We need a small electric pusher airplane that's flown by live video. The buyers are survey and training outfits that run their own fleets and mend them in the field, so broken parts have to come off and go back on with hand tools. We'd build 3,000 a year. Wingspan is 1,050 mm, the class our pilots are trained on. Ready to fly it should weigh 650 g, and it has to lift another 600 g, usually an action camera or a sensor box, without the pilot having to rebalance it.

It gets thrown by hand and comes down in grass, no runway. Fully loaded it should stall below 45 km/h, or nobody can launch it. It has to take a 4 g turn fully loaded and stay controllable in a 100 km/h dive. I want 20 minutes in the air without the extra load. Pilots will put it in nose first now and then, and the battery mustn't end up in the camera. Nothing may block the view ahead.

The fleets already own three-cell 11.1 V packs of 1,800 mAh, 105 x 34 x 23 mm, 148 g, with XT60 plugs, and 19 mm cameras with an M2 thread in each side, so use those. Keep the draw within 220 W at 11.1 V. Taken apart, everything must fit a case 650 mm long inside.

## Design

**What the flight asks**

650 g plus 600 g makes 1.25 kg, so a 4 g turn takes 49 N of lift, or 24.5 N a wing. The payload alone presses with 0.6 x 9.81 x 4 = 24 N. At 100 km/h the dynamic pressure is 473 Pa. The tailplane covers about 0.026 m², so at a lift coefficient of 0.9 it can load the tail with 11 N. In a nose-first stop of 50 g the battery pushes forward with 73 N.

**Where a pusher propeller can go**

A 190 mm propeller behind the wing has to get past whatever carries the tail. On a pylon, its axis must stand about 104 mm above the boom. Some 7 N of static thrust then pitches the nose down with 0.73 N m. The tail, 0.41 m behind the balance point, would need 1.8 N to hold that. At 11 m/s this is a lift coefficient of 0.9, which leaves little elevator for the launch. Twin booms keep the thrust low, but they must stand over 200 mm apart and bring a second boom and more joints to mend.

I put the motor round a single boom. The boom stands still, the rotor turns on a sleeve outside it, and thrust lies on the boom's axis.

**Blades that fold before the grass**

The axis is 70 mm above the belly and the blades reach 95 mm, so an open propeller hangs 25 mm below the belly. Fixed blades could strike the ground at every landing. An undercarriage would add mass and catch in grass. The blades therefore hinge 15 mm from the axis. Spinning holds them open against a shoulder. With the motor braked, the airstream lays them back along the boom, and their tips end 69 mm ahead of the fin.

A 3 g blade with its centre 46 mm out pulls with about 500 N at 18,300 rpm. The 3 mm shoulder screw carries that in double shear, at 500 / 14.1 = 35 MPa. The pulls of the two blades balance across the yoke's 6 mm thick ring, at an estimated 110 MPa, so the yoke is milled from 7075-T6. Unloaded in a dive on a full 12.6 V pack, the rotor could reach 20,800 rpm, and all three figures grow 1.3 times. The blades are PA6-GF30; notch stress and fatigue at their pivot holes are still to be worked out.

**A motor with a hole through it**

The boom is 8 x 6 mm carbon tube. The tail's 11 N acts 315 mm behind the rear clamp, which gives 3.5 N m and 101 MPa. An aluminium sleeve carries the stator and two 10 x 15 x 4 bearings, good for 43,000 rpm.

The tail's 11 N also bends the boom by an estimated 0.25 mm inside the sleeve. A close bore of 8.1 mm would leave 0.05 mm of play, and the boom would lean on the sleeve. The bore is therefore 8.8 mm, which leaves 0.4 mm. The wall is then 0.58 mm under the bearings. Pitching at 3 rad/s, the spinning rotor loads it with some 0.2 N m, or 5 MPa. Under the retaining ring 0.4 mm is left, which holds only the wave washer's 12 N.

At 1,650 rpm/V the motor gives 0.0058 N m per ampere. That is 0.08 N m at the 14 A limit and 0.10 N m at 18 A for the five seconds of a launch. The propeller would take 20 A on a full pack, so the flight controller limits the current, and during the launch the watts. The steel ring is 1.1 mm thick behind the magnets and the air gap is 0.2 mm.

**Wings that pull off**

Half the lift acts about 266 mm from the middle. At the frame's side plate this gives 24.5 x 0.246 = 6.0 N m, or 175 MPa in the 8 x 6 carbon joiner before the wing's own weight relieves it. I allow 400 MPa. The outer spar, 7 x 6, sees 2.4 N m where it leaves the main spar, which is 155 MPa. A second rod, 3.5 mm, stops the wings from twisting. A hairpin latch at each root releases by a press of the thumb.

The wings are moulded bead foam at 150 g a litre. A solid wing of some 0.8 litre would weigh 120 g, so each is cored out between ribs and closed with flush 3 mm foam covers.

**Body, boards and balance**

Two foam pod halves close round a frame of phenolic laminate, with 1 mm side plates and 1.5 mm cross plates. The laminate insulates, so the boards can sit close to it. The camera looks out of the nose with nothing ahead of it.

The balance point belongs 38 to 50 mm behind the wing's leading edge. Moving the 148 g pack by 20 mm shifts it by 4 mm, so the pack slides on its tray and is strapped at one of two stations, behind a 10 mm foam pad. The payload sits on the flat roof at 262 mm from the nose, 43.5 mm behind the leading edge, so it hardly changes the balance.

**Control surfaces**

The ailerons are the largest surfaces, at 285 x 30.5 mm. With a hinge-moment coefficient of 0.3, full throw at 100 km/h takes 473 x 0.0087 x 0.0305 x 0.3 = 0.04 N m. A 4.3 g servo gives 0.07 N m on a 14 mm arm, which is 0.09 N m at a horn 18 mm from the hinge. The same servo works the rudder and the elevator. A thin foam web would be simpler as a hinge, but I plan on 3 mm as the least that beads fill reliably, and that is too stiff to flex. Fifteen pinned nylon hinge points do the work, between V grooves of 18 degrees on each side.

**Making 3,000 a year**

- **Foam bodies** are moulded, with 1.5 degrees of draft in most hollows and trailing edges of 3 mm. Flat covers and the crash pad are die cut from sheet.
- **Fittings** are injection moulded: ASA where sun and colour matter, PA6-GF30 for the tail socket and horns.
- **Frame plates** are routed flat, with round reliefs beside their tabs.
- **Boom clamps** are sawn from their own extrusion, reamed, and slit last.
- **Stator sheets**, 17 to a motor or 51,000 a year, are stamped. Sleeve, bell and ring are turned.

Bearings, carbon tube, servos, radio, camera and speed controller are bought.

**Leads**

The battery feeds the motor through a 25 A fuse. The 5 V supply is tapped ahead of it through its own 3 A fuse, so a shorted motor leaves a steered glide. The tail leads run inside the boom. Wing and tail connectors mate as their joints close. On the power board the tail lead has five pins and the wing leads four, so tail and wing cannot be swapped.

**Building and mending**

The boom goes into its clamps on the bench, the frame is bonded round them, and the stator slides on from behind. A 0.4 mm shim rolled round the boom centres the sleeve while the bulkhead's epoxy sets, and is then drawn out behind. The pod halves are glued on, and the rotor follows over the boom. The tail goes on after the rotor, which has to pass the boom's end.

After that, most of what wears is reached from outside or through the hatch:
- Each blade hangs on one screw and a locknut.
- The fin comes off with one screw and the tailplane with two.
- The boards draw out on one tray; the phase wires lie in a loop long enough for that.
- A key through the belly's air outlets reaches the boom's clamps.

**Against the brief**

The model that follows does not yet have the lighter foam, the payload's strap, the differently keyed wing plug, the hinge pins that draw out or the bearings' sliding seat named below. The tests of the launch delay and of the payload's strap hold up its release.

- **Span 1,050 mm:** met, over the tip lamps.
- **650 g ready to fly:** missed. I estimate 747 g, because the foam is dense. Lighter foam is the first thing to pursue; it must save 97 g and still carry 4 g.
- **600 g payload:** to be tested. It sits at the balance point, so nothing has to be moved, but take-off mass becomes 1.35 kg. The wings bar a strap round the pod there, and a lost load could hurt someone. The load's strap therefore runs lengthwise, through a window in the roof and round a 4 x 2.5 mm carbon bar glued into the frame's side plates. If the load pulls up with 24 N, the bar sees 24 x 39 / 4 = 234 N mm, or 44 MPa. A 16 x 300 mm strap, not in the model yet, comes with each airplane and counts as load. Its hold, in flight and in nose-first hits, is to be tested. A nose-first stop of 50 g drives the load forward with 0.6 x 9.81 x 50 = 294 N. If the bar took it all, it would see about 540 MPa, above the 400 MPa I allow, so the load may tear loose there. That stays open: a solid 5 mm bar would see 234 MPa, but its seats in the side plates must be worked out too.
- **4 g turn, fully loaded:** to be tested. The carbon holds by calculation: at 1.35 kg the joiner sees 189 MPa and the outer spar 167 MPa. The foam and its glue joints are not proven.
- **Stall below 45 km/h:** about 40 km/h at 1.35 kg, with 14.4 dm² and a lift coefficient of 1.2. To be tested.
- **100 km/h dive:** servo torque is enough, 0.09 against 0.04 N m. Flutter is to be tested, and so is the boom's play in the motor's sleeve: it bends by an estimated 0.25 mm there and has 0.4 mm. The estimate takes the clamps as rigid. If they turned like hinges, it would be about 0.6 mm and the boom would touch, so their give is to be measured.
- **20 minutes:** to be tested. Using 80% of the pack's 20 Wh allows 48 W on average.
- **220 W at 11.1 V:** met in steady flight, where 14 A is 155 W and the 5 V supply adds at most 18 W. The launch is to be tested. A limit of 19 A would be 211 W at 11.1 V, and a freshly charged pack would go over 220 W for those five seconds. So the flight controller limits the launch by watts. Its shunt sees only the motor's current, so the 5 V supply's full 5 x 3 = 15 W comes off the 220 W first, which is 18 W if the converter is 85% efficient. The motor gets 200 W, and 2 W are left over. How fast the limit acts is what the test must show.
- **Packs, cameras and a clear view:** met. The 34 mm pack lies between plates 39 mm apart, M2 screws hold the camera, and only the hood, over 60 degrees above the lens's axis, reaches ahead.
- **650 mm case:** met. The longest piece, pod with boom, is about 580 mm.
- **Hand launch, grass landing and nose-first hits:** to be tested, including how reliably the blades fold. Between pack and camera stand the pad and the 1.5 mm front former, which at 50 g sees about 83 MPa below its window (73 x 39 / 8 = 356 N mm); whether its glued tabs hold is part of the test. The propeller passes the thrower's hand, so the flight controller holds the motor still for 0.6 s after it has felt the throw. A push over 1 m to 8 m/s takes 0.25 s, and the blades then start some 2.6 m past the hand; after a weak throw at 5 m/s it is 0.8 m. If the accelerometer's sum shows less than 5 m/s by then, as when the pilot holds the throw back, the motor stays off, or it would start in the hand. Fully loaded, 8 m/s is below the 11 m/s stall, and 7 N needs another 0.6 s to make up the rest, so after a level throw the airplane sinks by some 2 m. A faster throw or a shorter delay must be worked out before release. This delay is to be tested fully loaded, and the lock with throws held back.
- **Field repair:** met for whole wings, fin, tailplane, blades, boards and servos; missed for some smaller parts. The boom should draw out behind with its clamps slack and its lead's contacts pushed out of their plug; this is to be tried. Three servos unplug. The elevator's lead ends in the tailplane's connector, which only hot glue holds, so with the tailplane off, servo and connector lift out together; the spare servo comes with that connector soldered on. Control surfaces are glued to their hinge points. The frame is glued inside the pod, so a broken frame means cutting foam. The rotor's bearings must be warmed to release their compound. Still to be worked out are hinge pins that draw out past the foam at each surface's ends, and a sliding seat for the bearings without compound (creep to be tested). To the buyer: may pod and frame be one spare part?

Two more points stay open. The left and right wing leads can be swapped at the power board, which leaves roll as it is, since the servos are mirrored, but gives each aileron the other's trim, so the check before launch must catch it until one lead gets a differently keyed plug. The stator teeth run at an estimated 2.1 T, above the 1.8 T I would like, since wider teeth would take room from the winding. Teeth of 1.9 mm instead of 1.6 would bring that down; winding room and motor heat must be settled first.

design.py (build123d, millimetres) builds the pieces and their assembly, and ends with product, the parts list, where each made piece names the folder of its shop programs. Its other words: bodies: what moves as one, the first standing still; joins: how the copies of a body hold; joints: a tree, each at 0 in the pose drawn; holds_by: the pair that keeps a setting, or hand, or load; stops: copies that meet at the end of a range; loops: pins that close a linkage; cables: drawn only; order: each copy with the way it comes from, and how far; show: about six seconds of the product at work; in_place: wound, tied or threaded where it sits; yearly: how many are made in a year; spec: the ratings, loads, sizes and flows of such a product; drives: what moves each axis; tools: tool points with their payload; balances: it walks, flies, swims or balances. Part 1 of 4:

FILE: design.py
"""Foam FPV airplane whose folding propeller turns round the tail boom.

x runs along the left wing, y aft from the nose, z up from the belly.
Foam mouldings and their fittings share that datum; all other pieces have their own.
"""
import functools
import math

from build123d import *


AXIS_Z = 70  # thrust line and boom
FOAM_DRAFT = 1.5
PLAY = 0.1  # glue gap round what is set in foam

# ---- Pod. Rows: y, half width, bottom, widest line, top, crispness of the shoulder, fullness of the belly
HULL = [(-2, 21, 21, 32, 46, 1, 0.6), (8, 24.5, 16, 30, 53.5, 1, 0.6), (23, 28.5, 11, 29, 62, 1, 0.62), (38, 31, 7.5, 29, 69.5, 1, 0.64),
        (54, 32.5, 4.5, 30, 76, 1, 0.66), (81, 33.5, 2, 32, 84, 1, 0.68), (120, 34.2, 0.3, 35, 89.5, 1, 0.7), (165, 34.5, 0, 38, 92, 1, 0.7),
        (200, 34.5, 0.5, 42, 93, 0.9, 0.7), (240, 34, 2.5, 48, 95.5, 0.6, 0.72), (275, 33, 8, 54, 95.5, 0.35, 0.76),
        (315, 29, 27, 62, 93, 0.1, 0.76), (348, 23.5, 42, 68, 90, 0, 0.66), (381, 18.5, 51.5, 70, 87.5, 0, 0.55)]
SPINE = [(280, 9, 80, 85, 93, 0, 0.55), (315, 9.5, 80, 85, 94.3, 0, 0.55), (348, 8.5, 80, 85, 94, 0, 0.55), (383, 6.5, 80, 85, 93.5, 0, 0.55)]
# Wing root fairing. Rows: x, leading edge, trailing edge, underside, thickness, thickness of the trailing edge
FAIRING = [(9, 219, 385, 58, 29, 24), (16, 217, 385, 59, 29, 18), (23, 216, 385, 60.5, 27.5, 11), (30, 216, 385, 61.5, 25.5, 6),
           (33.8, 217.5, 385, 62, 23, 4)]
POD_END = [(-2, 373), (16, 373), (37, 379.5), (37, 390), (-2, 390)]  # cut away for the bell: x, y
NOSE_FACE = [(-4, 48), (15, 34.5), (35, 2)]  # an arc
NOSE_SEAM, HATCH_CORNER = (14, 26), (54, 53.5)  # these and the outlines below: y, z
HATCH_FRONT, HATCH_REAR = (28, 78.5), [(184, 66), (203, 100)]
SEAM = 0.3
SIDE_INLET = [(62, 28), (75, 26.5), (88.5, 24), (88.5, 35.5), (75, 33), (62, 31.5)]
BLISTER_Z, BLISTER = 29.8, [(87, 35.4, 7), (110, 35.4, 6.5), (135, 35, 5), (160, 33.6, 3)]  # y, crest, half height
BLISTER_X = 30
GRIP = [(178, 35, 33.5), (240, 31.8, 45), (300, 27.5, 56), (330, 26.5, 61)]  # the step under the wing: y, x, z
SCOOP_HALF, SCOOP_RAMP = 17.5, [(76, 83.5), (118, 81.3)]
SCOOP_DUCT = [(116.5, 70), (116.5, 85.2), (150, 85.2), (150, 70)]
FINGER_Y, FINGER = (155, 179), [(31, 73), (25.5, 83), (35, 84.5), (35, 73)]  # the hatch's finger recess: x, z
CRADLE_Y, CRADLE_FRONT, CRADLE_REAR = (6, 33), (15, 17.7, 42), (17.3, 12.3, 42.6)  # half width, bottom, top
CRADLE_WINDOW, CRADLE_SCREW, EAR_T = (10.5, 27, 39.8), (17.4, 36.2), 1.8  # front, bottom, top; x, z
NOSE_INLET = (22.5, 24, 42.9)  # half width, bottom, top
VENT_SEAT_Z = 88.5
VENT = [(VENT_SEAT_Z, 198, 232, 19, 22.8), (93.5, 200.5, 231.7, 18, 21.8), (98, 209, 231.3, 17, 19.5),
        (100, 216, 231, 11, 12)]  # z, front, rear, half widths
VENT_SLOTS, VENT_PITCH, VENT_SLOT_Y = 7, 4, (202.5, 211)
TROUGH = (10, 254, 93.3)  # behind the vent cover: half width, rear, floor
SHELL = 1.2
BAY = [(30, 19.5), (44, 14.3), (62, 12), (100, 11), (215, 11), (262, 17.5), (290, 25.5), (307, 40.5), (307, 83.5), (286, 87), (241, 87),
       (234, 82.5), (204, 82.5), (204, 75), (178, 75), (60, 62), (30, 50)]
POD_HOLLOW = [(45, 26.8, 10.8, 30, 66, 1, 0.66), (90, 28.9, 6.3, 32, 80, 1, 0.68), (165, 30, 4.8, 38, 87, 1, 0.7),
              (200, 29.6, 5.3, 42, 88, 0.9, 0.7), (240, 28, 7.5, 48, 88, 0.9, 0.72), (280, 25.4, 14.3, 54, 88, 0.9, 0.76),
              (315, 23, 32.3, 62, 88, 0.9, 0.76), (348, 19, 47, 68, 86, 0.9, 0.66)]
POD_BAYS = [(53, 92, 48), (96.5, 141, 53), (146, 186, 58), (191, 234, 73), (239, 273, 68), (278, 304, 66),
            (311, 345, 76)]  # hollows between the ribs: front, rear, top
FAIRING_X, FAIRING_POCKETS = 29.5, [[(225, 72.5), (249, 72.5), (249, 84), (238, 83.5), (225, 78)],
                                    [(311, 68.5), (358, 66.8), (358, 70.8), (311, 80)]]
TAIL_CONE = [(300, 19.8), (361, 14.6), (390, 14.6)]  # y, radius
AIR_OUTLETS = [(278, 293, 30), (340, 355, 62)]  # front, rear, top; a key reaches the boom's pinch screws through them
HATCH_ROOM = [(65, 45), (65, 70), (86, 77.5), (117, 77.8), (150, 86), (179, 86.5), (179.3, 78.5), (210, 78.5), (210, 45)]
HATCH_PLAN, HATCH_LEAN = [(27, 65.5), (29.2, 100), (29.7, 146), (27.2, 154), (27.2, 213)], 9
MAGNETS = [(53, 61), (186, 82)]  # y and z where each pair meets
MAGNET_D, MAGNET_H, LEDGE_HALF, LEDGE_H = 6, 3, 7, 6.5
ANTENNA_Y, ANTENNA_D, ANTENNA_Z, ANTENNA_STEM = 33.5, 17, (83, 102), 4
DIPOLE_AT, DIPOLE = (199.5, 81), (3, 40, 6)  # the receiver's antenna, 20 clear of the frame: y, z; diameter, span, stem

# ---- Wing. Rows as for the fairing
ROOT_X = 34
INCIDENCE = 0.044  # slope of the flat underside
AIRFOIL_NOSE = [(0.25, 0), (0.12, 0.015), (0.04, 0.06), (0.012, 0.12), (0, 0.24)]  # shares of chord and thickness
AIRFOIL_TOP = [(0.012, 0.4), (0.04, 0.58), (0.1, 0.79), (0.2, 0.96), (0.3, 1), (0.45, 0.93), (0.6, 0.76), (0.8, 0.4), (1, 0)]
LAND = 3  # trailing edges that the beads can fill
WING = [(ROOT_X, 218.5, 378, 63.7, 18.5, LAND), (198, 218.5, 378, 63.7, 18.5, LAND), (489, 224, 352, 73, 13.5, LAND)]
WING_TIP = [WING[-1], (498, 228, 352.5, 72.7, 12.5, LAND), (507, 237, 354, 71.8, 11.3, LAND), (516, 250, 356, 70.7, 9.5, LAND),
            (523, 266, 358, 69.7, 7, LAND)]
TIP_PLATE = [(298, 73.5), (326, 62.5), (357.5, 62.8), (357.5, 70.7), (298, 75)]  # y, z
TIP_PLATE_X = (519, 522.8)
AILERON_X, AILERON_CHORD, AILERON_THROW, AILERON_HORN_X = (201, 486), 30.5, 20, 294.5
AILERON_HINGES, AILERON_DEPTH, AILERON_TAPER = (212, 284, 380, 474), 4, 0.085  # x; the axis above the underside; slope of the middle line
SPAR_Y, SPAR_Z, SPAR_D, SPAR_END = 257, 77.1, 10, WING[1][0]
JOINER_D, JOINER_LENGTH = 8, 190
OUTER_SPAR_D, OUTER_SPAR = 7, [(148, SPAR_Y, 76.6), (448, SPAR_Y, 82.8)]  # it rises with the dihedral out of the spar's bore
LEAD_Y, LEAD_GROOVE, LEAD_UP = 280, (3.6, 6), 4.5
COVER_T, WING_SKIN, COVER_X, COVER_MARGINS, COVER_LEDGE, SPAR_WALL = 3, 3.6, [(40, 196), (200, 484)], (17, 39.5), 2.5, 3.3
FRONT_BAYS = [(48, 193), (203, 300), (304, 390), (394, 481)]  # from x to x
REAR_BAYS = [(60, 124), (138, 193), (203, 257), (301, 390), (394, 481)]
BALANCE_SLOT = (128, 134, 256.5, 268.5)  # under each wing; the centre of gravity belongs between its ends
RIB_T, FITTING_Y = 2, (245, 307)
FITTING_PLAN = [(ROOT_X + 1, 245.2), (41, 245.5), (50, 255), (50, 292), (41, 306.5), (ROOT_X + 1, 306.8)]
FITTING_CROWN, FITTING_T, RIB_TOP = [(244, 87.2), (276, 87.7), (308, 83)], 1.7, [(245, 88.5), (268, 90.5), (284, 90), (307, 86)]
LATCH_Y, LATCH_W, LATCH_Z, LATCH_BUTTON = 275, 14, 81, (29, 32.4, 93)  # button: inner x, outer x, top
FITTING_RECESS = (45, 0.7)  # beside the button: outer x, depth
LATCH_T, LATCH_BARB, LATCH_GAP, CATCH_X = 1.6, 1.8, 0.1, 44
LATCH_HEEL, LATCH_LEG, LATCH_STOP, LATCH_HOOK = 11, 2, 2.2, 1  # x of the hairpin's bend, its lower leg, the gap above it, its hook
LATCH_SILL = LATCH_Z - LATCH_STOP - LATCH_LEG
PLUG_Y, PLUG_Z, PLUG_SIZE, PIN_PITCH = 291, 73.5, (10.2, 2.6), 2.54
INCIDENCE_Y, INCIDENCE_Z, INCIDENCE_D, INCIDENCE_LENGTH = 301.5, 76.5, 3.5, 110  # the rod that keeps the wings from twisting
LAMP_X, LAMP_Y, LAMP_Z, LENS = 517, 278, 78.3, (26, 8, 8)
LAMP_BOARD, LAMP_PADS = (18, 4.6, 0.8), (-1.4, 1.4)

# ---- Tail. Rows: x or z, leading edge, hinge, trailing edge, thickness
TAIL_Z = 177.5
TAILPLANE = [(0, 634.5, 710, 738, 11), (146, 665.5, 710, 738, 7)]
ELEVATOR_T, ELEVATOR_HALF, ELEVATOR_THROW, ELEVATOR_HORN_X = 6, 119, 20, 29
ELEVATOR_HINGES, RUDDER_HINGES, FLAT_RUN = (-104, -38, 38, 104), (84, 106, 142), 8  # x, z; the flanks are flat from so far ahead of a hinge
TAIL_BULGE = [(633, 16, 174, 177, 179.5, 0.6, 0.8), (640, 19.5, 171, 177, 182.5, 1, 0.85), (670, 19, 170, 177, 184.6, 1, 0.85),
              (704, 11, 175.5, 178, 181.5, 0.6, 0.8)]
END_PLATE = [(668, 176), (745, 173.5), (745, 182), (722, 180.3), (668, 179)]
CENTRE_PLATE = [(12, 639), (13.5, 643), (12.5, 675), (5.5, 702)]  # half width, y
CENTRE_CROWN, CENTRE_T = [(638, 182.5), (671, 185), (703, 182)], 1.5
TAIL_SCREWS_Y, POST_D = (649, 675), 6.6
SERVO_PLUG_Y, SERVO_PLUG = 683.5, (7.6, 2.6)  # servo plug, three pins at 2.54
STIFFENER_Y, STIFFENER_D, STIFFENER_LENGTH = 692, 2, 240
FIN = [(66, 553, 643.5, 674, 14.5), (169, 639.5, 698, 728.5, 13.5)]
RUDDER_T, RUDDER_THROW, RUDDER_HORN_Z = 8.5, 25, 110
RUDDER_Z, RUDDER_TOP_DROP, RUDDER_GAP = (75.5, 167), 7, 2.4
BULLET = [(547.5, 7, 63, 70, 77, 0, 0.6), (552, 9, 61, 70, 79, 0.3, 0.7), (560, 11.5, 58.5, 70, 81, 0.5, 0.75), (578, 12, 57.5, 70, 81.5, 0.5, 0.75),
          (610, 11.5, 58, 70, 81.5, 0.5, 0.75), (650, 9.5, 60, 69, 80, 0.3, 0.7), (680, 6.5, 62, 68, 74, 0, 0.65), (687, 3, 64, 67, 70, 0, 0.6)]
SKID, SKID_HALF = [(566, 62), (572, 56), (630, 37.3), (635, 37.3), (663, 49), (679, 51), (679, 66)], 5.5
SADDLE_PLAN, SADDLE_T = [(3.5, 642), (6.2, 650), (6.2, 676), (4.5, 691)], 1.5
SADDLE_BOSS, SADDLE_FORK = (6, 7), (654, 667, 11)  # diameter, length; front, rear, depth
SOCKET_Y, SOCKET_D, SOCKET_SLIT = (554, 603), 11.6, (1.2, 574)  # slit: width, rear end
TAIL_SCREW_AT, LUG_X, LUG_HALF = (563, 63.2), (-4.6, 5.6), 3.6  # the pinch screw's y and z; the lugs' outer faces
KEY_W, KEY_L, KEY_X, PLUG_FLAT = 2, 6, -3.1, -2.4  # keys enter slots in the boom's right wall
PLUG_L, SOCKET_L, ROUND_PLUG_D, ROUND_SOCKET_D = 4, 8.5, 5.68, 5.9  # bodies of the wings' and the tail's connectors
FIN_SPAR_Y, FIN_SPAR_RAKE, FIN_SPAR_D, FIN_SPAR_RUN, BRANCH = 585, 38, 4, (8, 122), (7, 24)
FIN_HOLLOW = [(617, 72), (637, 72), (637, 105), (645, 117), (663, 150), (654, 150), (629, 117), (629, 81.5), (617, 81.5)]
BULLET_HOLLOW, FIN_LEAD = (606.5, 640, 15.5, 12.5), [(658, 146.5), (667, 153.5), (685, 162)]  # front, rear, diameters

# ---- Hinges and linkages. Pinned hinge points are glued into both sides, since the mould cannot fill a web of foam
HINGE_D, HINGE_LEG, KNUCKLE_D, HINGE_GAP, HINGE_BEVEL, END_GAP = 2, 12.5, 2.4, 0.4, 18, 1.2
HINGE_HOLE = (HINGE_D + PLAY, HINGE_LEG, 4.6)  # diameter, depth, countersink
ARM, ARM_T, HORN, HORN_T, ROD_CENTRES = 14, 1.5, 15, 2.4, 44
HORN_BASE, HORN_SPIKE = (6, 21, 5, 1.2), (9, 15, 2.4)  # front, rear, half width, height; front, rear, depth
PAD = (18, 6, 24, 1)  # width, front, rear, height
BALL_D, BALL_L, CUP_T, CUP_REACH, ROD_D, ROD_SEAT = 3.5, 3.6, 1.8, 10, 1.6, 5
ROD_LENGTH, ROD_THREAD = ROD_CENTRES - 2 * ROD_SEAT, 6
SERVO_X, SERVO_T, SERVO_Z, SERVO_LUG = (-5, 15), 8.2, (-21.5, -4.5), (3.5, -9.5, -8.3)  # 4.3 g servo, about its shaft; lug: reach, underside, top
MICRO_PLUG, MICRO_GRIP, LEAD_ROOM = (6.5, 3.4, 7), 2, 7  # three pins at 1.25, in a room below the servo

# ---- Frame
PLATE, SIDE_T, FRAME_IN, TAB, RELIEF, SLOT = 1.5, 1, 19.5, 8, 0.9, 1.6
FRAME_OUT = FRAME_IN + SIDE_T
SIDE_PLATE = [(30.5, 20), (44, 14.8), (62, 12.5), (100, 11.5), (215, 11.5), (262, 18), (290, 26), (306, 41), (306, 83.2), (286, 86.5),
              (243, 86.5), (196, 52), (30.5, 49)]
SIDE_WINDOWS = [[(39, 23), (49, 20), (96, 20), (96, 44.5), (61, 44.5), (56, 41), (39, 41)], [(102, 20), (141, 20), (141, 45.5), (102, 45.5)],
                [(147, 20), (186, 20), (186, 43.5), (173, 43.5), (169, 46), (147, 46)], [(192, 20), (230, 20), (230, 43.5), (192, 43.5)],
                [(236, 20), (271, 26), (271, 43.5), (236, 43.5)], [(202, 48.5), (271, 48.5), (271, 67), (247, 67), (242, 78)],
                [(284, 31), (300, 44), (300, 54), (284, 54)]]
LEAD_WINDOW = (11.5, 5.6)  # a wing lead's plug passes it
NOSE_DECK = (28, 58, 44.5, (48,))  # front, rear, underside, tabs
BATTERY_TRAY, TRAY_WINDOWS = (46, 206, 14.5, (66, 104, 144, 198)), [(50, 70), (98, 110), (138, 168), (172, 202)]
# The board tray is a drawer: two tongues lie in the rear former, and the power board's front screws hold it on a bar under the hatch
BOARD_TRAY, TRAY_PLAY, TONGUES_X, TONGUE_L = (177.5, 276.7, 49), 0.3, (-10, 10), 4
BAR_Y, BAR_Z = BOARD_TRAY[0] + TAB / 2, BOARD_TRAY[2] - PLATE
FRONT_FORMER, REAR_FORMER = (CRADLE_Y[1], 20, 44.3, 28), (277, 29, 54, 44)  # front face, bottom, top, tab
CRASH_PAD = (19, 19.5, 31.5, 10)  # ahead of the battery: half width, bottom, top, thickness
KEEL_PLAN, KEEL_TAB_Y = [(FRAME_IN, 284), (FRAME_IN, 305), (14, 307), (9, 364.5)], 294
CLAMP_Y, CLAMP_L, CLAMP_HALF, CLAMP_RING, CLAMP_LUG, CLAMP_SLIT = (285, 346), 10, 9.5, 5.8, (10, 3.8), 1
CLAMP_FOOT, CLAMP_FIX_X, CLAMP_PINCH_X, CLAMP_THREAD = 4.8, -6.7, 7.2, (5.5, 7)  # depths of thread and hole
BOOM_D, BOOM_BORE, BOOM_Y = 8, 6, (283, 579)
CLAMP_BORE, DOWEL_Y, DOWEL_L = BOOM_D + 0.05, 287.5, 6  # the dowel in the front clamp stops the boom and sets the tail level
BULKHEAD_Y, BULKHEAD_D = KEEL_PLAN[-1][1], 29
M2_CLEAR, M2_DRILL, M25_CLEAR = 2.2, 1.6, 2.7
STRAP_BAR, STRAP_WINDOW = (249, 82), (242, 256, 9)  # for the payload's strap: y, z; the window in the roof above: front, rear, half width

# Its four screws go in from behind: with the bell drawn off, a ball-ended key reaches them past the stator
FLANGE_Y, FLANGE_D, FLANGE_T, PILOT_D, MOTOR_PCD = BULKHEAD_Y + PLATE, 26, 1.8, 11, 21
PHASE_X, PHASE_HOLE = -9.5, 4
AIR_NOTCH, BELL_WINDOW = (7, 9), (9, 8, 2.5)  # air enters past bulkhead and flange, and the bell's spokes fling it out: root, width, corner
SLEEVE_BORE, SLEEVE_NECK, SLEEVE_END = 8.8, 13, 401.7  # by estimate the boom bends inside the bore without touching it; the clamps' give is to be measured
STATOR_Y, STATOR_D, STATOR_BORE, SLOTS, POLES, LAMINATIONS, LAMINATION_T = 376.2, 23, 12, 12, 14, 17, 0.35
STATOR_L, TOOTH_W, TOOTH, SLOT_MOUTH, SLOT_CORNER = LAMINATIONS * LAMINATION_T, 1.6, (7.4, 10.6), 1.2, 0.2
STATOR_FLAT, INSULATOR_T, OVERHANG = 5.6, 0.8, 0.15  # the end insulators hold the wire off the teeth's edges
COIL_R, COIL_W, COIL_END = (7.6, 10.3), (3.9, 5.3), INSULATOR_T + 1.6
MAGNET_Y, MAGNET_ARC, CAGE_BORE, CAGE_FINGER = (STATOR_Y - 0.5, STATOR_Y + STATOR_L + 0.5), 19, 23.8, 3
RING_Y, BELL_D, RING_BORE, AIR_GAP = (374.5, 387.5), 28, 25.8, 0.2
RING_SEAT, RING_STEP_Y = 26.4, (383.5, 384)  # the ring is thick where it backs the magnets, and bored out aft of them for the bell's spigot
BEARING_Y, BEARING, LAND_D, LAND_L = RING_Y[1], (10, 15, 4), 13.8, 4  # 6700; the bell's land between the two locates it both ways
BEARINGS = [BEARING_Y, BEARING_Y + BEARING[2] + LAND_L]
BEARINGS_END = BEARINGS[1] + BEARING[2]
BELL_Y, BELL_BACK, HUB_D, HUB_END = 385.5, 391.5, 17.5, BEARINGS_END + 1
CLIP, WAVE_T = (9.6, 12, 0.6), 0.6  # retaining ring for a 10 mm shaft; the wave washer under it, as fitted
YOKE_D, YOKE_T, YOKE_PCD, YOKE_REACH, CHEEK_T = 26, 3, 22, 18.3, 2.4
YOKE_RING, YOKE_FILLET, YOKE_RELIEF = 6, 1, (10.3, 4, 2)  # the ring joins the blades, at 110 MPa; relief for the pivots: from, floor, corner
PIVOT_R, SHOULDER_D, PIVOT_D, ROOT_R, ROOT_W, ROOT_L, ROOT_PLAY = 15, 3, 3.1, 4, 5, 5.8, 0.1  # a blade pulls 500 N at full speed
SHOULDER_L, SHOULDER_THREAD = ROOT_W + 2 * (ROOT_PLAY + CHEEK_T), 3.8
PIVOT_Y = BELL_BACK + YOKE_T + ROOT_R + 0.05
PROP_ANGLE, FOLD = -45, 90
# Propeller 7.5 x 3. Rows: radius, leading edge, trailing edge, thickness, blade angle
BLADE = [(19, -2.1, 2.1, 6.2, 0), (20.4, -2.6, 2.6, 6.3, 6), (23.4, -5.8, 5.2, 4.6, 18), (28, -8.6, 7.8, 3.1, 23), (36, -11.2, 10.3, 2.5, 18.5),
         (45, -11.6, 9.5, 2.3, 15), (60, -10.9, 7.2, 2, 11.5), (80, -9.3, 3.3, 1.7, 8.5), (88, -8.3, 1.6, 1.5, 8),
         (93, -5.4, 0.5, 1.3, 7.5), (95, -2, 0, 1.1, 7)]

CAMERA_Z, CAMERA_W, CAMERA_Y, CAMERA_PIVOT_Y, LENS_D = 30.8, 19, (5, 15, 29), 21, 18.8  # 19 mm micro camera, M2 in each side
CHIN_RIBS, CHIN_R = (-9.5, 0, 9.5), 5
GLASS_D = 13.6
VTX_Y, VTX = 44, (28, 28, 6)
BATTERY_Y, BATTERY = 50, (34, 105, 23)  # it slides on its tray to set the balance
STRAPS_Y, STRAP_W, STRAP_T = (84, 124), 16, 1  # the strap goes through either pair of notches
XT60, XT60_GRIP, XT60_PINS = (15.5, 8.1, 16), 8, (3.6, -3.6)  # Amass XT60 on flying leads; it lies on the strap, under the hatch
# The power board's own y points forward, to the three sockets that stand under the open hatch
BOARD, BOARD_HOLES, STANDOFF = (36, 46, 1.2), [(x, y) for y in (13, -19.8) for x in (15, -15)], 3
BOARD_Y, BOARD_Z = BAR_Y + BOARD_HOLES[0][1], BOARD_TRAY[2] + PLATE + STANDOFF
BATTERY_PADS, ESC_PADS = [(-3.5, -19.3), (8.5, -19.3)], [(2.5, -12), (8.5, -12)]
LEAD_SOCKETS, LINK_SOCKET, PH_PITCH, PH_H = [(-12, 19.7, 180), (12, 19.7, 0), (0, 19.7, 0)], (0, 13.3, 0), 2, 6  # x, y, turn
TAIL_LEAD_PINS = 5  # one more than a wing lead has, so that the two cannot be swapped
CONTROLLER_Y, CONTROLLER, CONTROLLER_HOLES = 237.5, (32, 32, 1.6), 12.75
ESC_Y, ESC, RECEIVER_Y, RECEIVER = 252, (20, 30, 6), 266, (11, 18, 4)


# ---------------------------------------------------------------- shapes that several pieces use
def block(x0, x1, y0, y1, z0, z1):
    return Solid.make_box(x1 - x0, y1 - y0, z1 - z0, Plane(origin=(x0, y0, z0)))


def rod(a, b, d, d_end=None):
    way = Vector(b) - Vector(a)
    plane = Plane(origin=a, z_dir=way)
    return Solid.make_cone(d / 2, d_end / 2, way.length, plane) if d_end else Solid.make_cylinder(d / 2, way.length, plane)


def slope(degrees):
    return math.tan(math.radians(degrees))


def both(half):
    """A whole outline from its half at +x."""
    return half + [(-x, y) for x, y in reversed(half)]


def rectangle(u0, u1, v0, v1):
    return [(u0, v0), (u1, v0), (u1, v1), (u0, v1)]


def centred(u, v, length, width):
    return rectangle(u - length / 2, u + length / 2, v - width / 2, v + width / 2)


def grown(outline, by):
    """The outline with each side moved outward."""
    points = [Vector(*p) for p in outline]
    turn = math.copysign(1, sum(a.cross(b).Z for a, b in zip(points, points[1:] + points[:1])))
    normals = [(b - a).normalized().cross(Vector(0, 0, turn)) for a, b in zip(points, points[1:] + points[:1])]
    moved = [p + (m + n) * (by / (1 + m.dot(n))) for p, m, n in zip(points, normals[-1:] + normals, normals)]
    return [(p.X, p.Y) for p in moved]


def wire(plane, outline, radius=0):
    line = Wire.make_polygon([(u, v, 0) for u, v in outline])
    return plane * (line.fillet_2d(radius, line.vertices()) if radius else line)


def prism(plane, outline, start, end, draft=0, radius=0):
    """The outline at start, carried along the plane's normal to end; with draft it shrinks on the way."""
    if not draft:
        return Solid.extrude(Face(wire(plane.offset(start), outline, radius)), plane.z_dir * (end - start))
    small = grown(outline, -abs(end - start) * slope(draft))
    return Solid.make_loft([wire(plane.offset(start), outline, radius), wire(plane.offset(end), small, radius)], ruled=True)


def ridged(plane, outline, reach, draft):
    """The outline carried both ways from the plane, shrinking by the draft."""
    small = grown(outline, -reach * slope(draft))
    return Solid.make_loft([wire(plane.offset(-reach), small), wire(plane, outline), wire(plane.offset(reach), small)], ruled=True)


def even(rows, count):
    """Rows at even steps, on curves that pass through the given ones and never overshoot them."""
    steps = [b[0] - a[0] for a, b in zip(rows, rows[1:])]
    rates = [[(v - u) / h for u, v in zip(a, b)] for a, b, h in zip(rows, rows[1:], steps)]
    slopes = [rates[0], *([2 * p * q / (p + q) if p * q > 0 else 0 for p, q in zip(a, b)] for a, b in zip(rates, rates[1:])), rates[-1]]
    out = []
    for i in range(count):
        s, k = i * sum(steps) / (count - 1), 0
        while k < len(steps) - 1 and s > steps[k]:
            s, k = s - steps[k], k + 1
        t, h = s / steps[k], steps[k]
        out.append([(1 + 2 * t) * (1 - t) ** 2 * a + t * (1 - t) ** 2 * h * p + t * t * (3 - 2 * t) * b + t * t * (t - 1) * h * q
                    for a, b, p, q in zip(rows[k], rows[k + 1], slopes[k], slopes[k + 1])])
    return out


def oval(y, half, bottom, mid, top, crisp, belly, sides):
    """A section across a pod-like body: round, or flat-roofed with a crisp shoulder."""
    round_roof, crisp_roof = [(0.33, 1), (0.63, 0.86), (0.86, 0.63), (1, 0.33)], [(0.68, 1), (0.79, 0.99), (0.84, 0.92), (1, 0.55)]
    roof = [(u + crisp * (p - u), v + crisp * (q - v)) for (u, v), (p, q) in zip(round_roof, crisp_roof)]
    lean, edges = slope(FOAM_DRAFT) * half, []
    for s in sides:
        edges.append(Edge.make_bezier((0, y, top), *[(s * u * half, y, mid + v * (top - mid - lean * u)) for u, v in roof], (s * half, y, mid)))
        edges.append(Edge.make_bezier((s * half, y, mid), (s * half, y, mid - belly * (mid - bottom)), (s * belly * half, y, bottom + lean * belly),
                                      (0, y, bottom)))
    return Wire(edges + [Edge.make_line((0, y, bottom), (0, y, top))] * (len(sides) == 1))


def body(rows, count, sides=(1, -1)):
    return Solid.make_loft([oval(*r, sides) for r in even(rows, count)])


def airfoil(x, le, te, base, thick, land):
    """A flat-bottomed wing section."""
    def at(f, h):
        return Vector(x, le + f * (te - le), base + (1 - f) * (te - le) * INCIDENCE + h)

    points = [at(f, h * thick) for f, h in AIRFOIL_NOSE] + [at(f, h * thick + land * (max(f - 0.3, 0) / 0.7) ** 2) for f, h in AIRFOIL_TOP]
    shape, run = AIRFOIL_NOSE + AIRFOIL_TOP, [0]
    for a, b in zip(shape, shape[1:]):
        run.append(run[-1] + math.hypot(b[0] - a[0], (b[1] - a[1]) / 8) ** 0.8)
    return Wire([Edge.make_spline(points, parameters=run), Edge.make_line(points[-1], at(1, 0)), Edge.make_line(at(1, 0), points[0])])


def tail_foil(at, le, hinge, te, thick, at_hinge, sides=(1, -1)):
    """A symmetric tail section, with flat flanks from just ahead of the hinge. at(y, h) gives its points."""
    taper = (at_hinge - LAND) / 2 / (te - hinge)
    flat, edges = hinge - FLAT_RUN, []
    high, run = at_hinge / 2 + FLAT_RUN * taper, flat - le
    for s in sides:
        edges.append(Edge.make_bezier(at(le, 0), at(le, s * 0.45 * thick), at(le + 0.25 * run, s * 0.6 * thick),
                                      at(flat - 0.45 * run, s * (high + 0.45 * run * taper)), at(flat, s * high)))
        edges.append(Edge.make_line(at(flat, s * high), at(te, s * LAND / 2)))
    far = -LAND / 2 if len(sides) == 2 else 0
    edges.append(Edge.make_line(at(te, LAND / 2), at(te, far)))
    return Wire(edges + [Edge.make_line(at(te, 0), at(le, 0))] * (len(sides) == 1))


def crowned(arc, x0, x1, upper, lower, thinning=0):
    """A curved slab between two copies of a three-point arc in y and z."""
    def section(x, less):
        top, bottom = ([(x, y, z + h) for y, z in arc] for h in (upper - less, lower + less))
        return Wire([Edge.make_three_point_arc(*top), Edge.make_line(top[2], bottom[2]), Edge.make_three_point_arc(*bottom[::-1]),
                     Edge.make_line(bottom[0], top[0])])

    return Solid.make_loft([section(x0, 0), section(x1, thinning)], ruled=True)


def between(rows, at, column):
    """A column of the rows, at a place between two of them."""
    a, b = next(((a, b) for a, b in zip(rows, rows[1:]) if at <= b[0]), rows[-2:])
    return a[column] + (b[column] - a[column]) * (at - a[0]) / (b[0] - a[0])


def under(x, y, up=0):
    """The point on the left wing's underside, or so far above it."""
    rows = WING + WING_TIP[1:]
    return Vector(x, y, between(rows, x, 3) + (between(rows, x, 2) - y) * INCIDENCE + up)


def flipped(v):
    return Vector(-v.X, v.Y, v.Z)


def mirrored(left):
    with BuildPart() as right:
        mirror(left, about=Plane.YZ)
    return right.part


# ---------------------------------------------------------------- control surfaces
class Control:
    """A control surface's hinge, horn, servo and pushrod.

    a, b: the ends of the hinge's axis; points: where its hinge points lie; middle: the normal of the surface's middle plane.
    foot: where the horn's face meets the hinge; out: that face's normal; aft: along the horn.
    shaft, arm: where the servo's shaft and arm point; inward: how much nearer to the skin the servo's ball lies; side: the arm's side that it is on.
    """

    def __init__(self, a, b, points, middle, foot, out, aft, shaft, arm, inward, side, throw):
        self.a, self.b, self.throw = a, b, throw
        self.axis, self.out, self.shaft, self.arm = (b - a).normalized(), out.normalized(), shaft.normalized(), arm.normalized()
        aft = (aft - self.out * aft.dot(self.out)).normalized()
        self.horn = Plane(foot, aft.cross(self.out), self.out)
        self.horn_pin = self.horn.x_dir * math.copysign(1, self.horn.x_dir.dot(self.shaft))
        along = self.axis * math.copysign(1, middle.cross(self.axis).Y)
        self.hinge = Plane(a + self.axis * (foot - a).dot(self.axis), along, middle)
        self.points = [Plane(at, along, middle) for at in points]
        self.horn_ball = foot + self.out * HORN + self.horn_pin * ((HORN_T + BALL_L) / 2)
        stream = self.shaft.cross(self.arm)
        stream *= math.copysign(1, stream.Y)
        self.arm_ball = self.horn_ball - self.arm * inward - stream * math.sqrt(ROD_CENTRES ** 2 - inward ** 2)
        self.hub = self.arm_ball - self.shaft * (side * (ARM_T + BALL_L) / 2) - self.arm * ARM
        self.servo = Plane(self.hub, stream, self.shaft)
        self.lever = Plane(self.hub, self.arm, self.shaft)
        pull = (self.horn_ball - self.arm_ball).normalized()
        self.rod = Plane(self.arm_ball + pull * ROD_SEAT, z_dir=pull)
        ends = [(self.arm_ball, self.shaft * side, pull), (self.horn_ball, self.horn_pin, -pull)]
        self.balls = [Plane(at, z_dir=pin) for at, pin, way in ends]
        self.cups = [Plane(at, way, pin - way * pin.dot(way)) for at, pin, way in ends]
        self.lead = self.servo.from_local_coords((SERVO_X[1] - 3, 0, SERVO_Z[0]))
        floor = self.hub + self.shaft * (SERVO_Z[0] - LEAD_ROOM / 2) - self.arm * ((SERVO_T - MICRO_PLUG[1]) / 2)
        self.plug = Plane(floor - stream, self.shaft, stream)
        self.bend = floor + stream * (SERVO_X[0] + 0.8)  # where the lead from the airframe turns into the plug's room

    def wedge(self, sign):
        """All that lies aft of the fixed face (sign -1) or of the moving face (1) of the hinge's two V grooves."""
        apex, lip = sign * HINGE_GAP, sign * (HINGE_GAP + 25 * slope(HINGE_BEVEL))
        return self.hinge.location * prism(Plane.YZ, [(apex, 0), (lip, 25), (70, 25), (70, -25), (lip, -25)], -320, 320)

    def mouths(self, sign):
        """Where the hinge points' holes enter the fixed (sign -1) or the moving face (1), and their way."""
        return [(p.origin + p.y_dir * sign * HINGE_GAP, p.y_dir * sign) for p in self.points]

    def hinge_holes(self, sign):
        d, deep, wide = HINGE_HOLE
        return [rod(at, at + way * deep, d).fuse(rod(at - way * HINGE_GAP, at + way * (wide - d) / 2, wide + 2 * HINGE_GAP, d))
                for at, way in self.mouths(sign)]

    def servo_pocket(self, room=SERVO_X[1] - SERVO_X[0], depth=14):
        """The room for the servo and for its lead, open toward its arm."""
        (x0, x1), (z0, z1), (lug, lug0, lug1) = SERVO_X, SERVO_Z, SERVO_LUG
        below = [(x0, z0), (x1 - room, z0)] * (room < x1 - x0) + [(x1 - room, z0 - LEAD_ROOM), (x1, z0 - LEAD_ROOM)]
        outline = [*below, (x1, lug0), (x1 + lug, lug0), (x1 + lug, lug1), (x1, lug1), (x1, z1), (7, z1), (7, 3), (-7, 3), (-7, z1), (x0, z1),
                   (x0, lug1), (x0 - lug, lug1), (x0 - lug, lug0), (x0, lug0)]
        way = math.copysign(1, self.servo.x_dir.cross(self.shaft).dot(self.arm))
        return self.servo.location * prism(Plane.XZ, grown(outline, PLAY), -way * SERVO_T / 2, way * depth, -FOAM_DRAFT)

    def spike_slot(self):
        y0, y1, deep = HORN_SPIKE
        return self.horn.location * prism(Plane.XY, grown(rectangle(-HORN_T / 2, HORN_T / 2, y0, y1), PLAY), -deep - PLAY, 1, -3)

    def pad(self, thick, taper):
        """The raised pad opposite the horn, on a surface that is so thick at its hinge."""
        width, y0, y1, high = PAD
        face = Plane((0, 0, -thick), (1, 0, 0), (0, taper, -1))
        return self.horn.location * prism(face, rectangle(-width / 2, width / 2, -y1, -y0), -1, high, 35)


def aileron_control(hand):
    def hinge(x, up=AILERON_DEPTH):
        return hand(under(x, between(WING, x, 2) - AILERON_CHORD, up))

    a, b = hinge(AILERON_X[0]), hinge(AILERON_X[1])
    out = (b - a).cross(Vector(0, 1, -INCIDENCE)).normalized()
    out *= -math.copysign(1, out.Z)
    back = out.cross(b - a).normalized()
    back *= math.copysign(1, back.Y)
    return Control(a, b, [hinge(x) for x in AILERON_HINGES], out - back * AILERON_TAPER, hinge(AILERON_HORN_X, 0), out, back, b - a, out, 4.8, 1,
                   AILERON_THROW)


def elevator_control():
    a, b, horn, *points = (Vector(x, TAILPLANE[0][2], TAIL_Z) for x in (-ELEVATOR_HALF, ELEVATOR_HALF, ELEVATOR_HORN_X, *ELEVATOR_HINGES))
    down = Vector(0, 0, -1)
    return Control(a, b, points, down, horn + down * ELEVATOR_T / 2, Vector(0, ELEVATOR_TAPER, -1), Vector(0, 1, 0), Vector(1, 0, 0), down, 1.3, -1,
                   ELEVATOR_THROW)


def rudder_control():
    a, b, horn, *points = (Vector(0, between(FIN, z, 2), z) for z in (*RUDDER_Z, RUDDER_HORN_Z, *RUDDER_HINGES))
    right, aft = Vector(-1, 0, 0), Vector(RUDDER_TAPER, 1, 0)
    return Control(a, b, points, right, horn + right * RUDDER_T / 2, (b - a).cross(aft), aft, Vector(0, 0, 1), right, 2, 1, RUDDER_THROW)


def with_holes(moulding, control, sign):
    """A moulding after the holes for its hinge points are drilled."""
    with BuildPart() as part:
        add(moulding)
        add(control.hinge_holes(sign), mode=Mode.SUBTRACT)
    return part.part


ELEVATOR_TAPER = (ELEVATOR_T - LAND) / 2 / (TAILPLANE[0][3] - TAILPLANE[0][2])
RUDDER_TAPER = (RUDDER_T - LAND) / 2 / (FIN[0][3] - FIN[0][2])
LEFT_AILERON, RIGHT_AILERON, ELEVATOR, RUDDER = aileron_control(Vector), aileron_control(flipped), elevator_control(), rudder_control()
CONTROLS = {"left aileron": LEFT_AILERON, "right aileron": RIGHT_AILERON, "elevator": ELEVATOR, "rudder": RUDDER}


def nose_cut():
    """All that lies ahead of the nose's hooded face."""
    def section(x):
        arc = [(x, y + abs(x) * slope(FOAM_DRAFT) / 2, z) for y, z in NOSE_FACE]
        corner = (x, arc[0][1], arc[2][2])
        return Wire([Edge.make_three_point_arc(*arc), Edge.make_line(arc[2], corner), Edge.make_line(corner, arc[0])])

    return Solid.make_loft([section(x) for x in (-40, 0, 40)], ruled=True)


def hatch_zone(gap=0):
    (y0, z0), (y1, z1) = HATCH_FRONT, HATCH_REAR[1]
    ends = [(y0 - gap, z0), (HATCH_CORNER[0] - gap, HATCH_CORNER[1]), (HATCH_REAR[0][0] + gap, HATCH_REAR[0][1]), (y1 + gap, z1), (y0 - gap, z1)]
    return ridged(Plane.YZ, ends, 40, -1)


def nose_zone():
    return [NOSE_SEAM, (HATCH_CORNER[0] - SEAM, HATCH_CORNER[1]), (HATCH_CORNER[0] - SEAM, 90), (-10, 90), (-10, NOSE_SEAM[1])]


def magnet_pocket(y, z, way):
    return rod((0, y, z - way), (0, y, z + way * MAGNET_H), MAGNET_D + 2 * PLAY)


def vent_outline(front, rear, half_front, half_rear, inset=0):
    return grown([(-half_front, front), (half_front, front), (half_rear, rear), (-half_rear, rear)], -inset)


def pod_rooms():
    """What is hollowed out of a pod half from its glue face."""
    half, bottom, top = NOSE_INLET
    (y, z), (d, span, stem) = DIPOLE_AT, DIPOLE
    cone = [(0, TAIL_CONE[0][0]), *[(r, y) for y, r in TAIL_CONE], (0, TAIL_CONE[-1][0])]
    return [prism(Plane.YZ, BAY, FRAME_OUT, -1, -FOAM_DRAFT),
            prism(Plane.YZ, rectangle(0, CRADLE_Y[1], bottom, top + 8), half, -1, -FOAM_DRAFT),
            prism(Plane.XZ, rectangle(-CRADLE_REAR[0] - 0.2, CRADLE_REAR[0] + 0.2, CRADLE_REAR[1] - 0.2, top), 0, -CRADLE_Y[1] - 0.2, radius=CHIN_R),
            *[body(POD_HOLLOW, 22) & prism(Plane.YZ, rectangle(y0, y1, 0, z), 32, -1, -FOAM_DRAFT) for y0, y1, z in POD_BAYS],
            *[prism(Plane.YZ, outline, FAIRING_X, -1, -FOAM_DRAFT, 1.5) for outline in FAIRING_POCKETS],
            Pos(0, 0, AXIS_Z) * Solid.revolve(Face(wire(Plane.XY, cone)), 360, Axis.Y).rotate(Axis.Y, 180),
            *[prism(Plane.YZ, rectangle(y0, y1, 5, z), 9, -1, -FOAM_DRAFT, 3) for y0, y1, z in AIR_OUTLETS],
            prism(Plane.YZ, rectangle(VENT_SLOT_Y[0] + 2, VENT_SLOT_Y[1] + 8, 78, 96), 14, -1, -FOAM_DRAFT),
            prism(Plane.XY, vent_outline(VENT[0][1] - 8, *VENT[0][2:], -0.2), VENT_SEAT_Z, 105, radius=4),
            prism(Plane.XY, rectangle(-TROUGH[0], TROUGH[0], VENT[0][2] - 8, TROUGH[1]), TROUGH[2], 105, radius=3),
            prism(Plane.YZ, rectangle(*STRAP_WINDOW[:2], STRAP_BAR[1] + 2, 105), STRAP_WINDOW[2], -1, -FOAM_DRAFT),
            rod((span / 2 + 0.5, y, z), (-1, y, z), d + PLAY, d + 0.6), rod((0, y, z), (0, y, z - stem - 2), d + PLAY),
            prism(Plane.XY, POD_END, 40, 100),
            magnet_pocket(*MAGNETS[1], -1)]


@functools.cache
def make_pod_left():
    y, z = MAGNETS[1]
    arm_room = rectangle(LATCH_Y - LATCH_W / 2 - 0.5, LATCH_Y + LATCH_W / 2 + 0.5, LATCH_SILL, LATCH_Z + 3.3)
    button_room = rectangle(LATCH_Y - LATCH_W / 2 - 0.7, LATCH_Y + LATCH_W / 2 + 0.7, LATCH_Z - 1, 100)
    socket_room = grown(centred(PLUG_Y, PLUG_Z, *PLUG_SIZE), -0.05)
    with BuildPart() as pod:
        add(body(HULL, 30, (1,)))
        add(body(SPINE, 6, (1,)))
        add(Solid.make_loft([Wire.make_ellipse(crest - BLISTER_X, high, Plane((BLISTER_X, at, BLISTER_Z), (1, 0, 0), (0, 1, 0)))
                             for at, crest, high in BLISTER]))
        add(Solid.make_loft([wire(Plane.XZ.offset(-at), [(x + 1, 5), (x, step - 1.5), (x + 9, step + 3), (x + 9, 5)]) for at, x, step in GRIP]),
            mode=Mode.SUBTRACT)
        add(Solid.make_loft([airfoil(*r) for r in FAIRING]))
        add(nose_cut(), mode=Mode.SUBTRACT)
        add(ridged(Plane.YZ, nose_zone(), 40, -1), mode=Mode.SUBTRACT)
        add(hatch_zone(SEAM), mode=Mode.SUBTRACT)
        add(prism(Plane.YZ, rectangle(y - LEDGE_HALF, y + 14, z - LEDGE_H, z), 0, LEDGE_HALF, FOAM_DRAFT))
        for room in pod_rooms():
            add(room, mode=Mode.SUBTRACT)
        for outline, x in ((SIDE_INLET, FRAME_IN), (arm_room, FRAME_IN), (button_room, LATCH_BUTTON[0] - 0.7)):
            add(prism(Plane.YZ, outline, x, 40, -1), mode=Mode.SUBTRACT)
        add(prism(Plane.YZ, socket_room, FRAME_IN, 40, -0.6), mode=Mode.SUBTRACT)
        for at, high, d in ((SPAR_Y, SPAR_Z, JOINER_D), (INCIDENCE_Y, INCIDENCE_Z, INCIDENCE_D)):
            add(rod((FRAME_IN, at, high), (40, at, high), d + 2 * PLAY, d + 0.9), mode=Mode.SUBTRACT)
    return pod.part


def make_pod_right():
    return mirrored(make_pod_left())


def nose_cover_rooms():
    """The inlet round the camera; the room over the transmitter, into which air rises ahead of its deck; the antenna's hole."""
    half, bottom, top = NOSE_INLET
    roof, rear = NOSE_DECK[2] + PLATE + VTX[2] + 1.5, HATCH_CORNER[0] - 4
    return [prism(Plane.XZ, rectangle(-half, half, 10, top), 5, -CRADLE_Y[1], radius=8),
            prism(Plane.XY, rectangle(-FRAME_OUT - PLAY, FRAME_OUT + PLAY, NOSE_DECK[0] - 6, 70), roof, 20, -1),
            *[prism(Plane.XY, rectangle(*sorted((s * (LEDGE_HALF + 0.3), s * (FRAME_OUT + 0.3))), rear, 70), roof + 6, 40, -1) for s in (1, -1)],
            rod((0, ANTENNA_Y, 45), (0, ANTENNA_Y, 80), ANTENNA_STEM + 1.2, ANTENNA_STEM)]

def make_nose_cover():
    y, z = MAGNETS[0]
    with BuildPart() as cover:
        add(body(HULL, 30))
        add(ridged(Plane.YZ, nose_zone(), 40, -1), mode=Mode.INTERSECT)
        add(nose_cut(), mode=Mode.SUBTRACT)
        add(hatch_zone(SEAM), mode=Mode.SUBTRACT)
        add(prism(Plane.XY, rectangle(-LEDGE_HALF, LEDGE_HALF, y - 16, y + 6), z - LEDGE_H, z, FOAM_DRAFT))
        add(magnet_pocket(y, z, -1), mode=Mode.SUBTRACT)
        for room in nose_cover_rooms():
            add(room, mode=Mode.SUBTRACT)
    return cover.part


def hatch_rooms():
    ledges = [prism(Plane.XY, rectangle(-LEDGE_HALF - 0.3, LEDGE_HALF + 0.3, y0, y1), z, 45, -FOAM_DRAFT)
              for (y, z), (y0, y1) in zip(MAGNETS, [(30, MAGNETS[0][0] + 15), (MAGNETS[1][0] - LEDGE_HALF - 0.5, 208)])]
    return [prism(Plane.YZ, HATCH_ROOM, -30, 30) & prism(Plane.XY, both(HATCH_PLAN), 50, 90, HATCH_LEAN),
            prism(Plane.YZ, SCOOP_DUCT, -30, 30) & prism(Plane.XY, rectangle(-SCOOP_HALF, SCOOP_HALF, 117, 155), 71, 95, FOAM_DRAFT),
            *ledges, *[magnet_pocket(y, z, 1) for y, z in MAGNETS]]


def finger_recess():
    return prism(Plane.XZ, FINGER, -FINGER_Y[0], -FINGER_Y[1])


def make_hatch():
    (y0, z0), (y1, z1) = SCOOP_RAMP
    with BuildPart() as hatch:
        add(body(HULL, 30))
        add(hatch_zone(), mode=Mode.INTERSECT)
        ramp = prism(Plane.YZ, [(y0, z0), (y1, z1), (y1 + 2.5, 98), (y0, 98)], -30, 30)
        add(ramp & prism(Plane.XY, rectangle(-SCOOP_HALF, SCOOP_HALF, y0 - 5, y1 + 9), 80, 97, -FOAM_DRAFT), mode=Mode.SUBTRACT)
        add([finger_recess(), finger_recess().mirror(Plane.YZ)], mode=Mode.SUBTRACT)
        for room in hatch_rooms():
            add(room, mode=Mode.SUBTRACT)
    return hatch.part


@functools.cache
def wing_skin():
    return Solid.make_loft([airfoil(*r) for r in WING], ruled=True).fuse(Solid.make_loft([airfoil(*r) for r in WING_TIP]))


def wing_groove(stations, width, depth):
    """A groove in the underside through stations (x, y)."""
    def section(x, y):
        z, spread = under(x, y).Z, (depth + 3) * slope(FOAM_DRAFT)
        return wire(Plane.YZ.offset(x), [(y - width / 2 - spread, z - 3), (y + width / 2 + spread, z - 3), (y + width / 2, z + depth),
                                         (y - width / 2, z + depth)])

    return Solid.make_loft([section(x, y) for x, y in stations], ruled=True)


def fitting_plate(upper=0):
    return crowned(FITTING_CROWN, ROOT_X, 51, upper, -FITTING_T, 0.2) & prism(Plane.XY, FITTING_PLAN, 75, 100)


WING_LEAD = [(ROOT_X + 1, PLUG_Y), (48, PLUG_Y), (80, LEAD_Y), (WING[1][0], LEAD_Y), (WING[2][0], LEAD_Y), (507, LAMP_Y), (LAMP_X + 1, LAMP_Y)]
SERVO_LEAD = [(232, LEAD_Y), (254, LEFT_AILERON.bend.Y + 1.2), (LEFT_AILERON.bend.X - 1, LEFT_AILERON.bend.Y)]


def wing_top_pockets():
    """What is sunk into the wing's root from above."""
    barb_room = rectangle(ROOT_X - 1, CATCH_X + 5.6, LATCH_Y - LATCH_W / 2 - 0.5, LATCH_Y + LATCH_W / 2 + 0.5)
    return [fitting_plate(5), prism(Plane.XY, barb_room, LATCH_Z - 5.5, 95, -FOAM_DRAFT)]


def panel_plane(panel):
    """The flat underside of the left wing's inner (0) or outer (1) panel; its u and v are the plan's x and y."""
    a, b = (under(row[0], 0) for row in WING[panel:panel + 2])
    along = (b - a) / (b.X - a.X)
    return Plane(a - along * a.X, along, along.cross(Vector(0, 1, -INCIDENCE)))


def cover_edges(x, inset=0):
    return between(WING, x, 1) + COVER_MARGINS[0] + inset, between(WING, x, 2) - COVER_MARGINS[1] - inset


def cover_outline(panel):
    x0, x1 = COVER_X[panel]
    (front0, rear0), (front1, rear1) = cover_edges(x0), cover_edges(x1)
    return [(x0, front0), (x1, front1), (x1, rear1), (x0, rear0)]


def servo_window():
    middle = panel_plane(1).to_local_coords(LEFT_AILERON.hub)
    return rectangle(middle.X + SERVO_Z[0] - LEAD_ROOM - 4.5, middle.X + 7.5, middle.Y - 12.5, middle.Y + 24)


def wing_bays():
    """The hollows ahead of and behind the spars."""
    inside = Pos(0, 0, -WING_SKIN) * Solid.make_loft([airfoil(*r) for r in WING], ruled=True)
    bays = []
    for edge, stations in enumerate((FRONT_BAYS, REAR_BAYS)):
        for x0, x1 in stations:
            panel = x0 > SPAR_END
            y = SPAR_Y + ((OUTER_SPAR_D if panel else SPAR_D) / 2 + SPAR_WALL) * (1 if edge else -1)
            outline = [(x0, cover_edges(x0, COVER_LEDGE)[edge]), (x1, cover_edges(x1, COVER_LEDGE)[edge]), (x1, y), (x0, y)]
            bays.append(inside & prism(panel_plane(panel), outline, COVER_T - 1, 22, 3, 3 if edge else 1.8))
    return bays


def spar_groove(a, b, d):
    """A round seat from a to b, open downward."""
    (x, y, z), half, way = a, (d + PLAY) / 2, Vector(b) - Vector(a)
    with BuildPart() as groove:
        with BuildSketch(Plane.YZ.offset(x)):
            with BuildLine():
                Polyline((y - half, z), (y - half - 0.3, z - 14), (y + half + 0.3, z - 14), (y + half, z))
                ThreePointArc((y + half, z), (y, z + half), (y - half, z))
            make_face()
        extrude(amount=way.length + 0.5, dir=way)
    return groove.part


def wing_rooms():
    """What is hollowed out of the wing from below."""
    seats = [prism(panel_plane(k), grown(cover_outline(k), PLAY), -2, COVER_T, radius=3) for k in (0, 1)]
    rod_room = rectangle(ROOT_X, INCIDENCE_LENGTH / 2 + 1, PLUG_Y + 5, INCIDENCE_Y + INCIDENCE_D / 2 + 0.5)
    return [seats[0], seats[1] - prism(panel_plane(1), grown(servo_window(), -PLAY), -3, 5, radius=2), *wing_bays(),
            spar_groove((ROOT_X, SPAR_Y, SPAR_Z), (SPAR_END, SPAR_Y, SPAR_Z), SPAR_D), spar_groove(*OUTER_SPAR, OUTER_SPAR_D),
            prism(Plane.XY, rod_room, INCIDENCE_Z + INCIDENCE_D / 2 + 0.3, 60, -FOAM_DRAFT),
            wing_groove(WING_LEAD, *LEAD_GROOVE), wing_groove(SERVO_LEAD, 4, 7.5),
            prism(Plane.XY, rectangle(ROOT_X, 54, PLUG_Y - 5.8, PLUG_Y + 5.8), PLUG_Z + 2, 60, -FOAM_DRAFT), LEFT_AILERON.servo_pocket()]


@functools.cache
def wing_moulding():
    x0, x1 = AILERON_X
    with BuildPart() as wing:
        add(wing_skin())
        add(prism(Plane.YZ, TIP_PLATE, *TIP_PLATE_X))
        add(LEFT_AILERON.wedge(-1) & block(x0 - END_GAP, x1 + END_GAP, 300, 400, 50, 100), mode=Mode.SUBTRACT)
        add(block(ROOT_X - 1, ROOT_X + RIB_T, FITTING_Y[0] - PLAY, FITTING_Y[1] + PLAY, 60, 95), mode=Mode.SUBTRACT)
        add(block(LAMP_X, 530, LAMP_Y - LENS[0] / 2 - PLAY, LAMP_Y + LENS[0] / 2 + PLAY, 65, 95), mode=Mode.SUBTRACT)
        for room in wing_top_pockets() + wing_rooms():
            add(room, mode=Mode.SUBTRACT)
    return wing.part


@functools.cache
def make_wing_left():
    return with_holes(wing_moulding(), LEFT_AILERON, -1)


def cover_window(panel):
    return servo_window() if panel else rectangle(*BALANCE_SLOT)


def wing_cover(panel):
    with BuildPart() as cover:
        add(prism(Plane.XY, cover_outline(panel), 0, COVER_T, radius=3))
        add(prism(Plane.XY, cover_window(panel), 0, COVER_T, radius=2), mode=Mode.SUBTRACT)
    return cover.part


def make_inner_wing_cover():
    return wing_cover(0)


def make_outer_wing_cover():
    return wing_cover(1)


def make_wing_right():
    return mirrored(make_wing_left())


@functools.cache
def aileron_moulding():
    with BuildPart() as aileron:
        add(wing_skin())
        add(LEFT_AILERON.wedge(1) & block(*AILERON_X, 300, 400, 50, 100), mode=Mode.INTERSECT)
        add(LEFT_AILERON.pad(8.6, 0.17))
        add(LEFT_AILERON.spike_slot(), mode=Mode.SUBTRACT)
    return aileron.part


def make_aileron_left():
    return with_holes(aileron_moulding(), LEFT_AILERON, 1)


def make_aileron_right():
    return mirrored(make_aileron_left())


@functools.cache
def tailplane_skin():
    rows = [(-TAILPLANE[1][0], *TAILPLANE[1][1:]), *TAILPLANE]
    return Solid.make_loft([tail_foil(lambda y, h: (x, y, TAIL_Z + h), *sizes, ELEVATOR_T) for x, *sizes in rows], ruled=True)


SADDLE_Z = FIN[1][0] + SADDLE_T


def centre_plate_slab(upper=0, gap=0):
    return crowned(CENTRE_CROWN, -20, 20, upper, -CENTRE_T) & prism(Plane.XY, grown(both(CENTRE_PLATE), gap), 178, 192, radius=2)


def tailplane_rooms():
    """What is sunk into the tailplane from below: saddle, stiffener, servo and its plug."""
    half, (long, wide) = STIFFENER_LENGTH / 2 + 0.5, SERVO_PLUG
    plug_room = rectangle(-wide / 2, 13, SERVO_PLUG_Y - long / 2, SERVO_PLUG_Y + long / 2)
    return [prism(Plane.XY, grown(both(SADDLE_PLAN), 0.5), SADDLE_Z, 165),
            prism(Plane.XY, rectangle(-half, half, STIFFENER_Y - STIFFENER_D / 2, STIFFENER_Y + STIFFENER_D / 2), TAIL_Z - 0.5, 168, -FOAM_DRAFT),
            ELEVATOR.servo_pocket(room=8), prism(Plane.XY, plug_room, TAIL_Z + 0.5, 166, -FOAM_DRAFT)]


def tailplane_moulding():
    tip = TAILPLANE[1][0]
    with BuildPart() as tail:
        add(tailplane_skin())
        add(body(TAIL_BULGE, 12))
        for side in (1, -1):
            add(prism(Plane.YZ, END_PLATE, side * (tip - 1), side * (tip + 3), 8))
        add(ELEVATOR.wedge(-1) & block(-ELEVATOR_HALF - END_GAP, ELEVATOR_HALF + END_GAP, 690, 760, 160, 195), mode=Mode.SUBTRACT)
        add(centre_plate_slab(4, PLAY), mode=Mode.SUBTRACT)
        for y in TAIL_SCREWS_Y:
            add(rod((0, y, 168), (0, y, 187), POST_D - 0.2, POST_D + 0.5), mode=Mode.SUBTRACT)
        for room in tailplane_rooms():
            add(room, mode=Mode.SUBTRACT)
    return tail.part


def make_tailplane():
    return with_holes(tailplane_moulding(), ELEVATOR, -1)


def elevator_moulding():
    with BuildPart() as elevator:
        add(tailplane_skin())
        add(ELEVATOR.wedge(1) & block(-ELEVATOR_HALF, ELEVATOR_HALF, 690, 760, 160, 195), mode=Mode.INTERSECT)
        add(ELEVATOR.pad(ELEVATOR_T, 2 * ELEVATOR_TAPER))
        add(ELEVATOR.spike_slot(), mode=Mode.SUBTRACT)
    return elevator.part


def make_elevator():
    return with_holes(elevator_moulding(), ELEVATOR, 1)


def fin_skin(sides):
    return Solid.make_loft([tail_foil(lambda y, h: (h, y, z), *sizes, RUDDER_T, sides) for z, *sizes in FIN], ruled=True)


def on_fin_spar(run):
    return Vector(0, FIN_SPAR_Y + run * math.sin(math.radians(FIN_SPAR_RAKE)), AXIS_Z + run * math.cos(math.radians(FIN_SPAR_RAKE)))
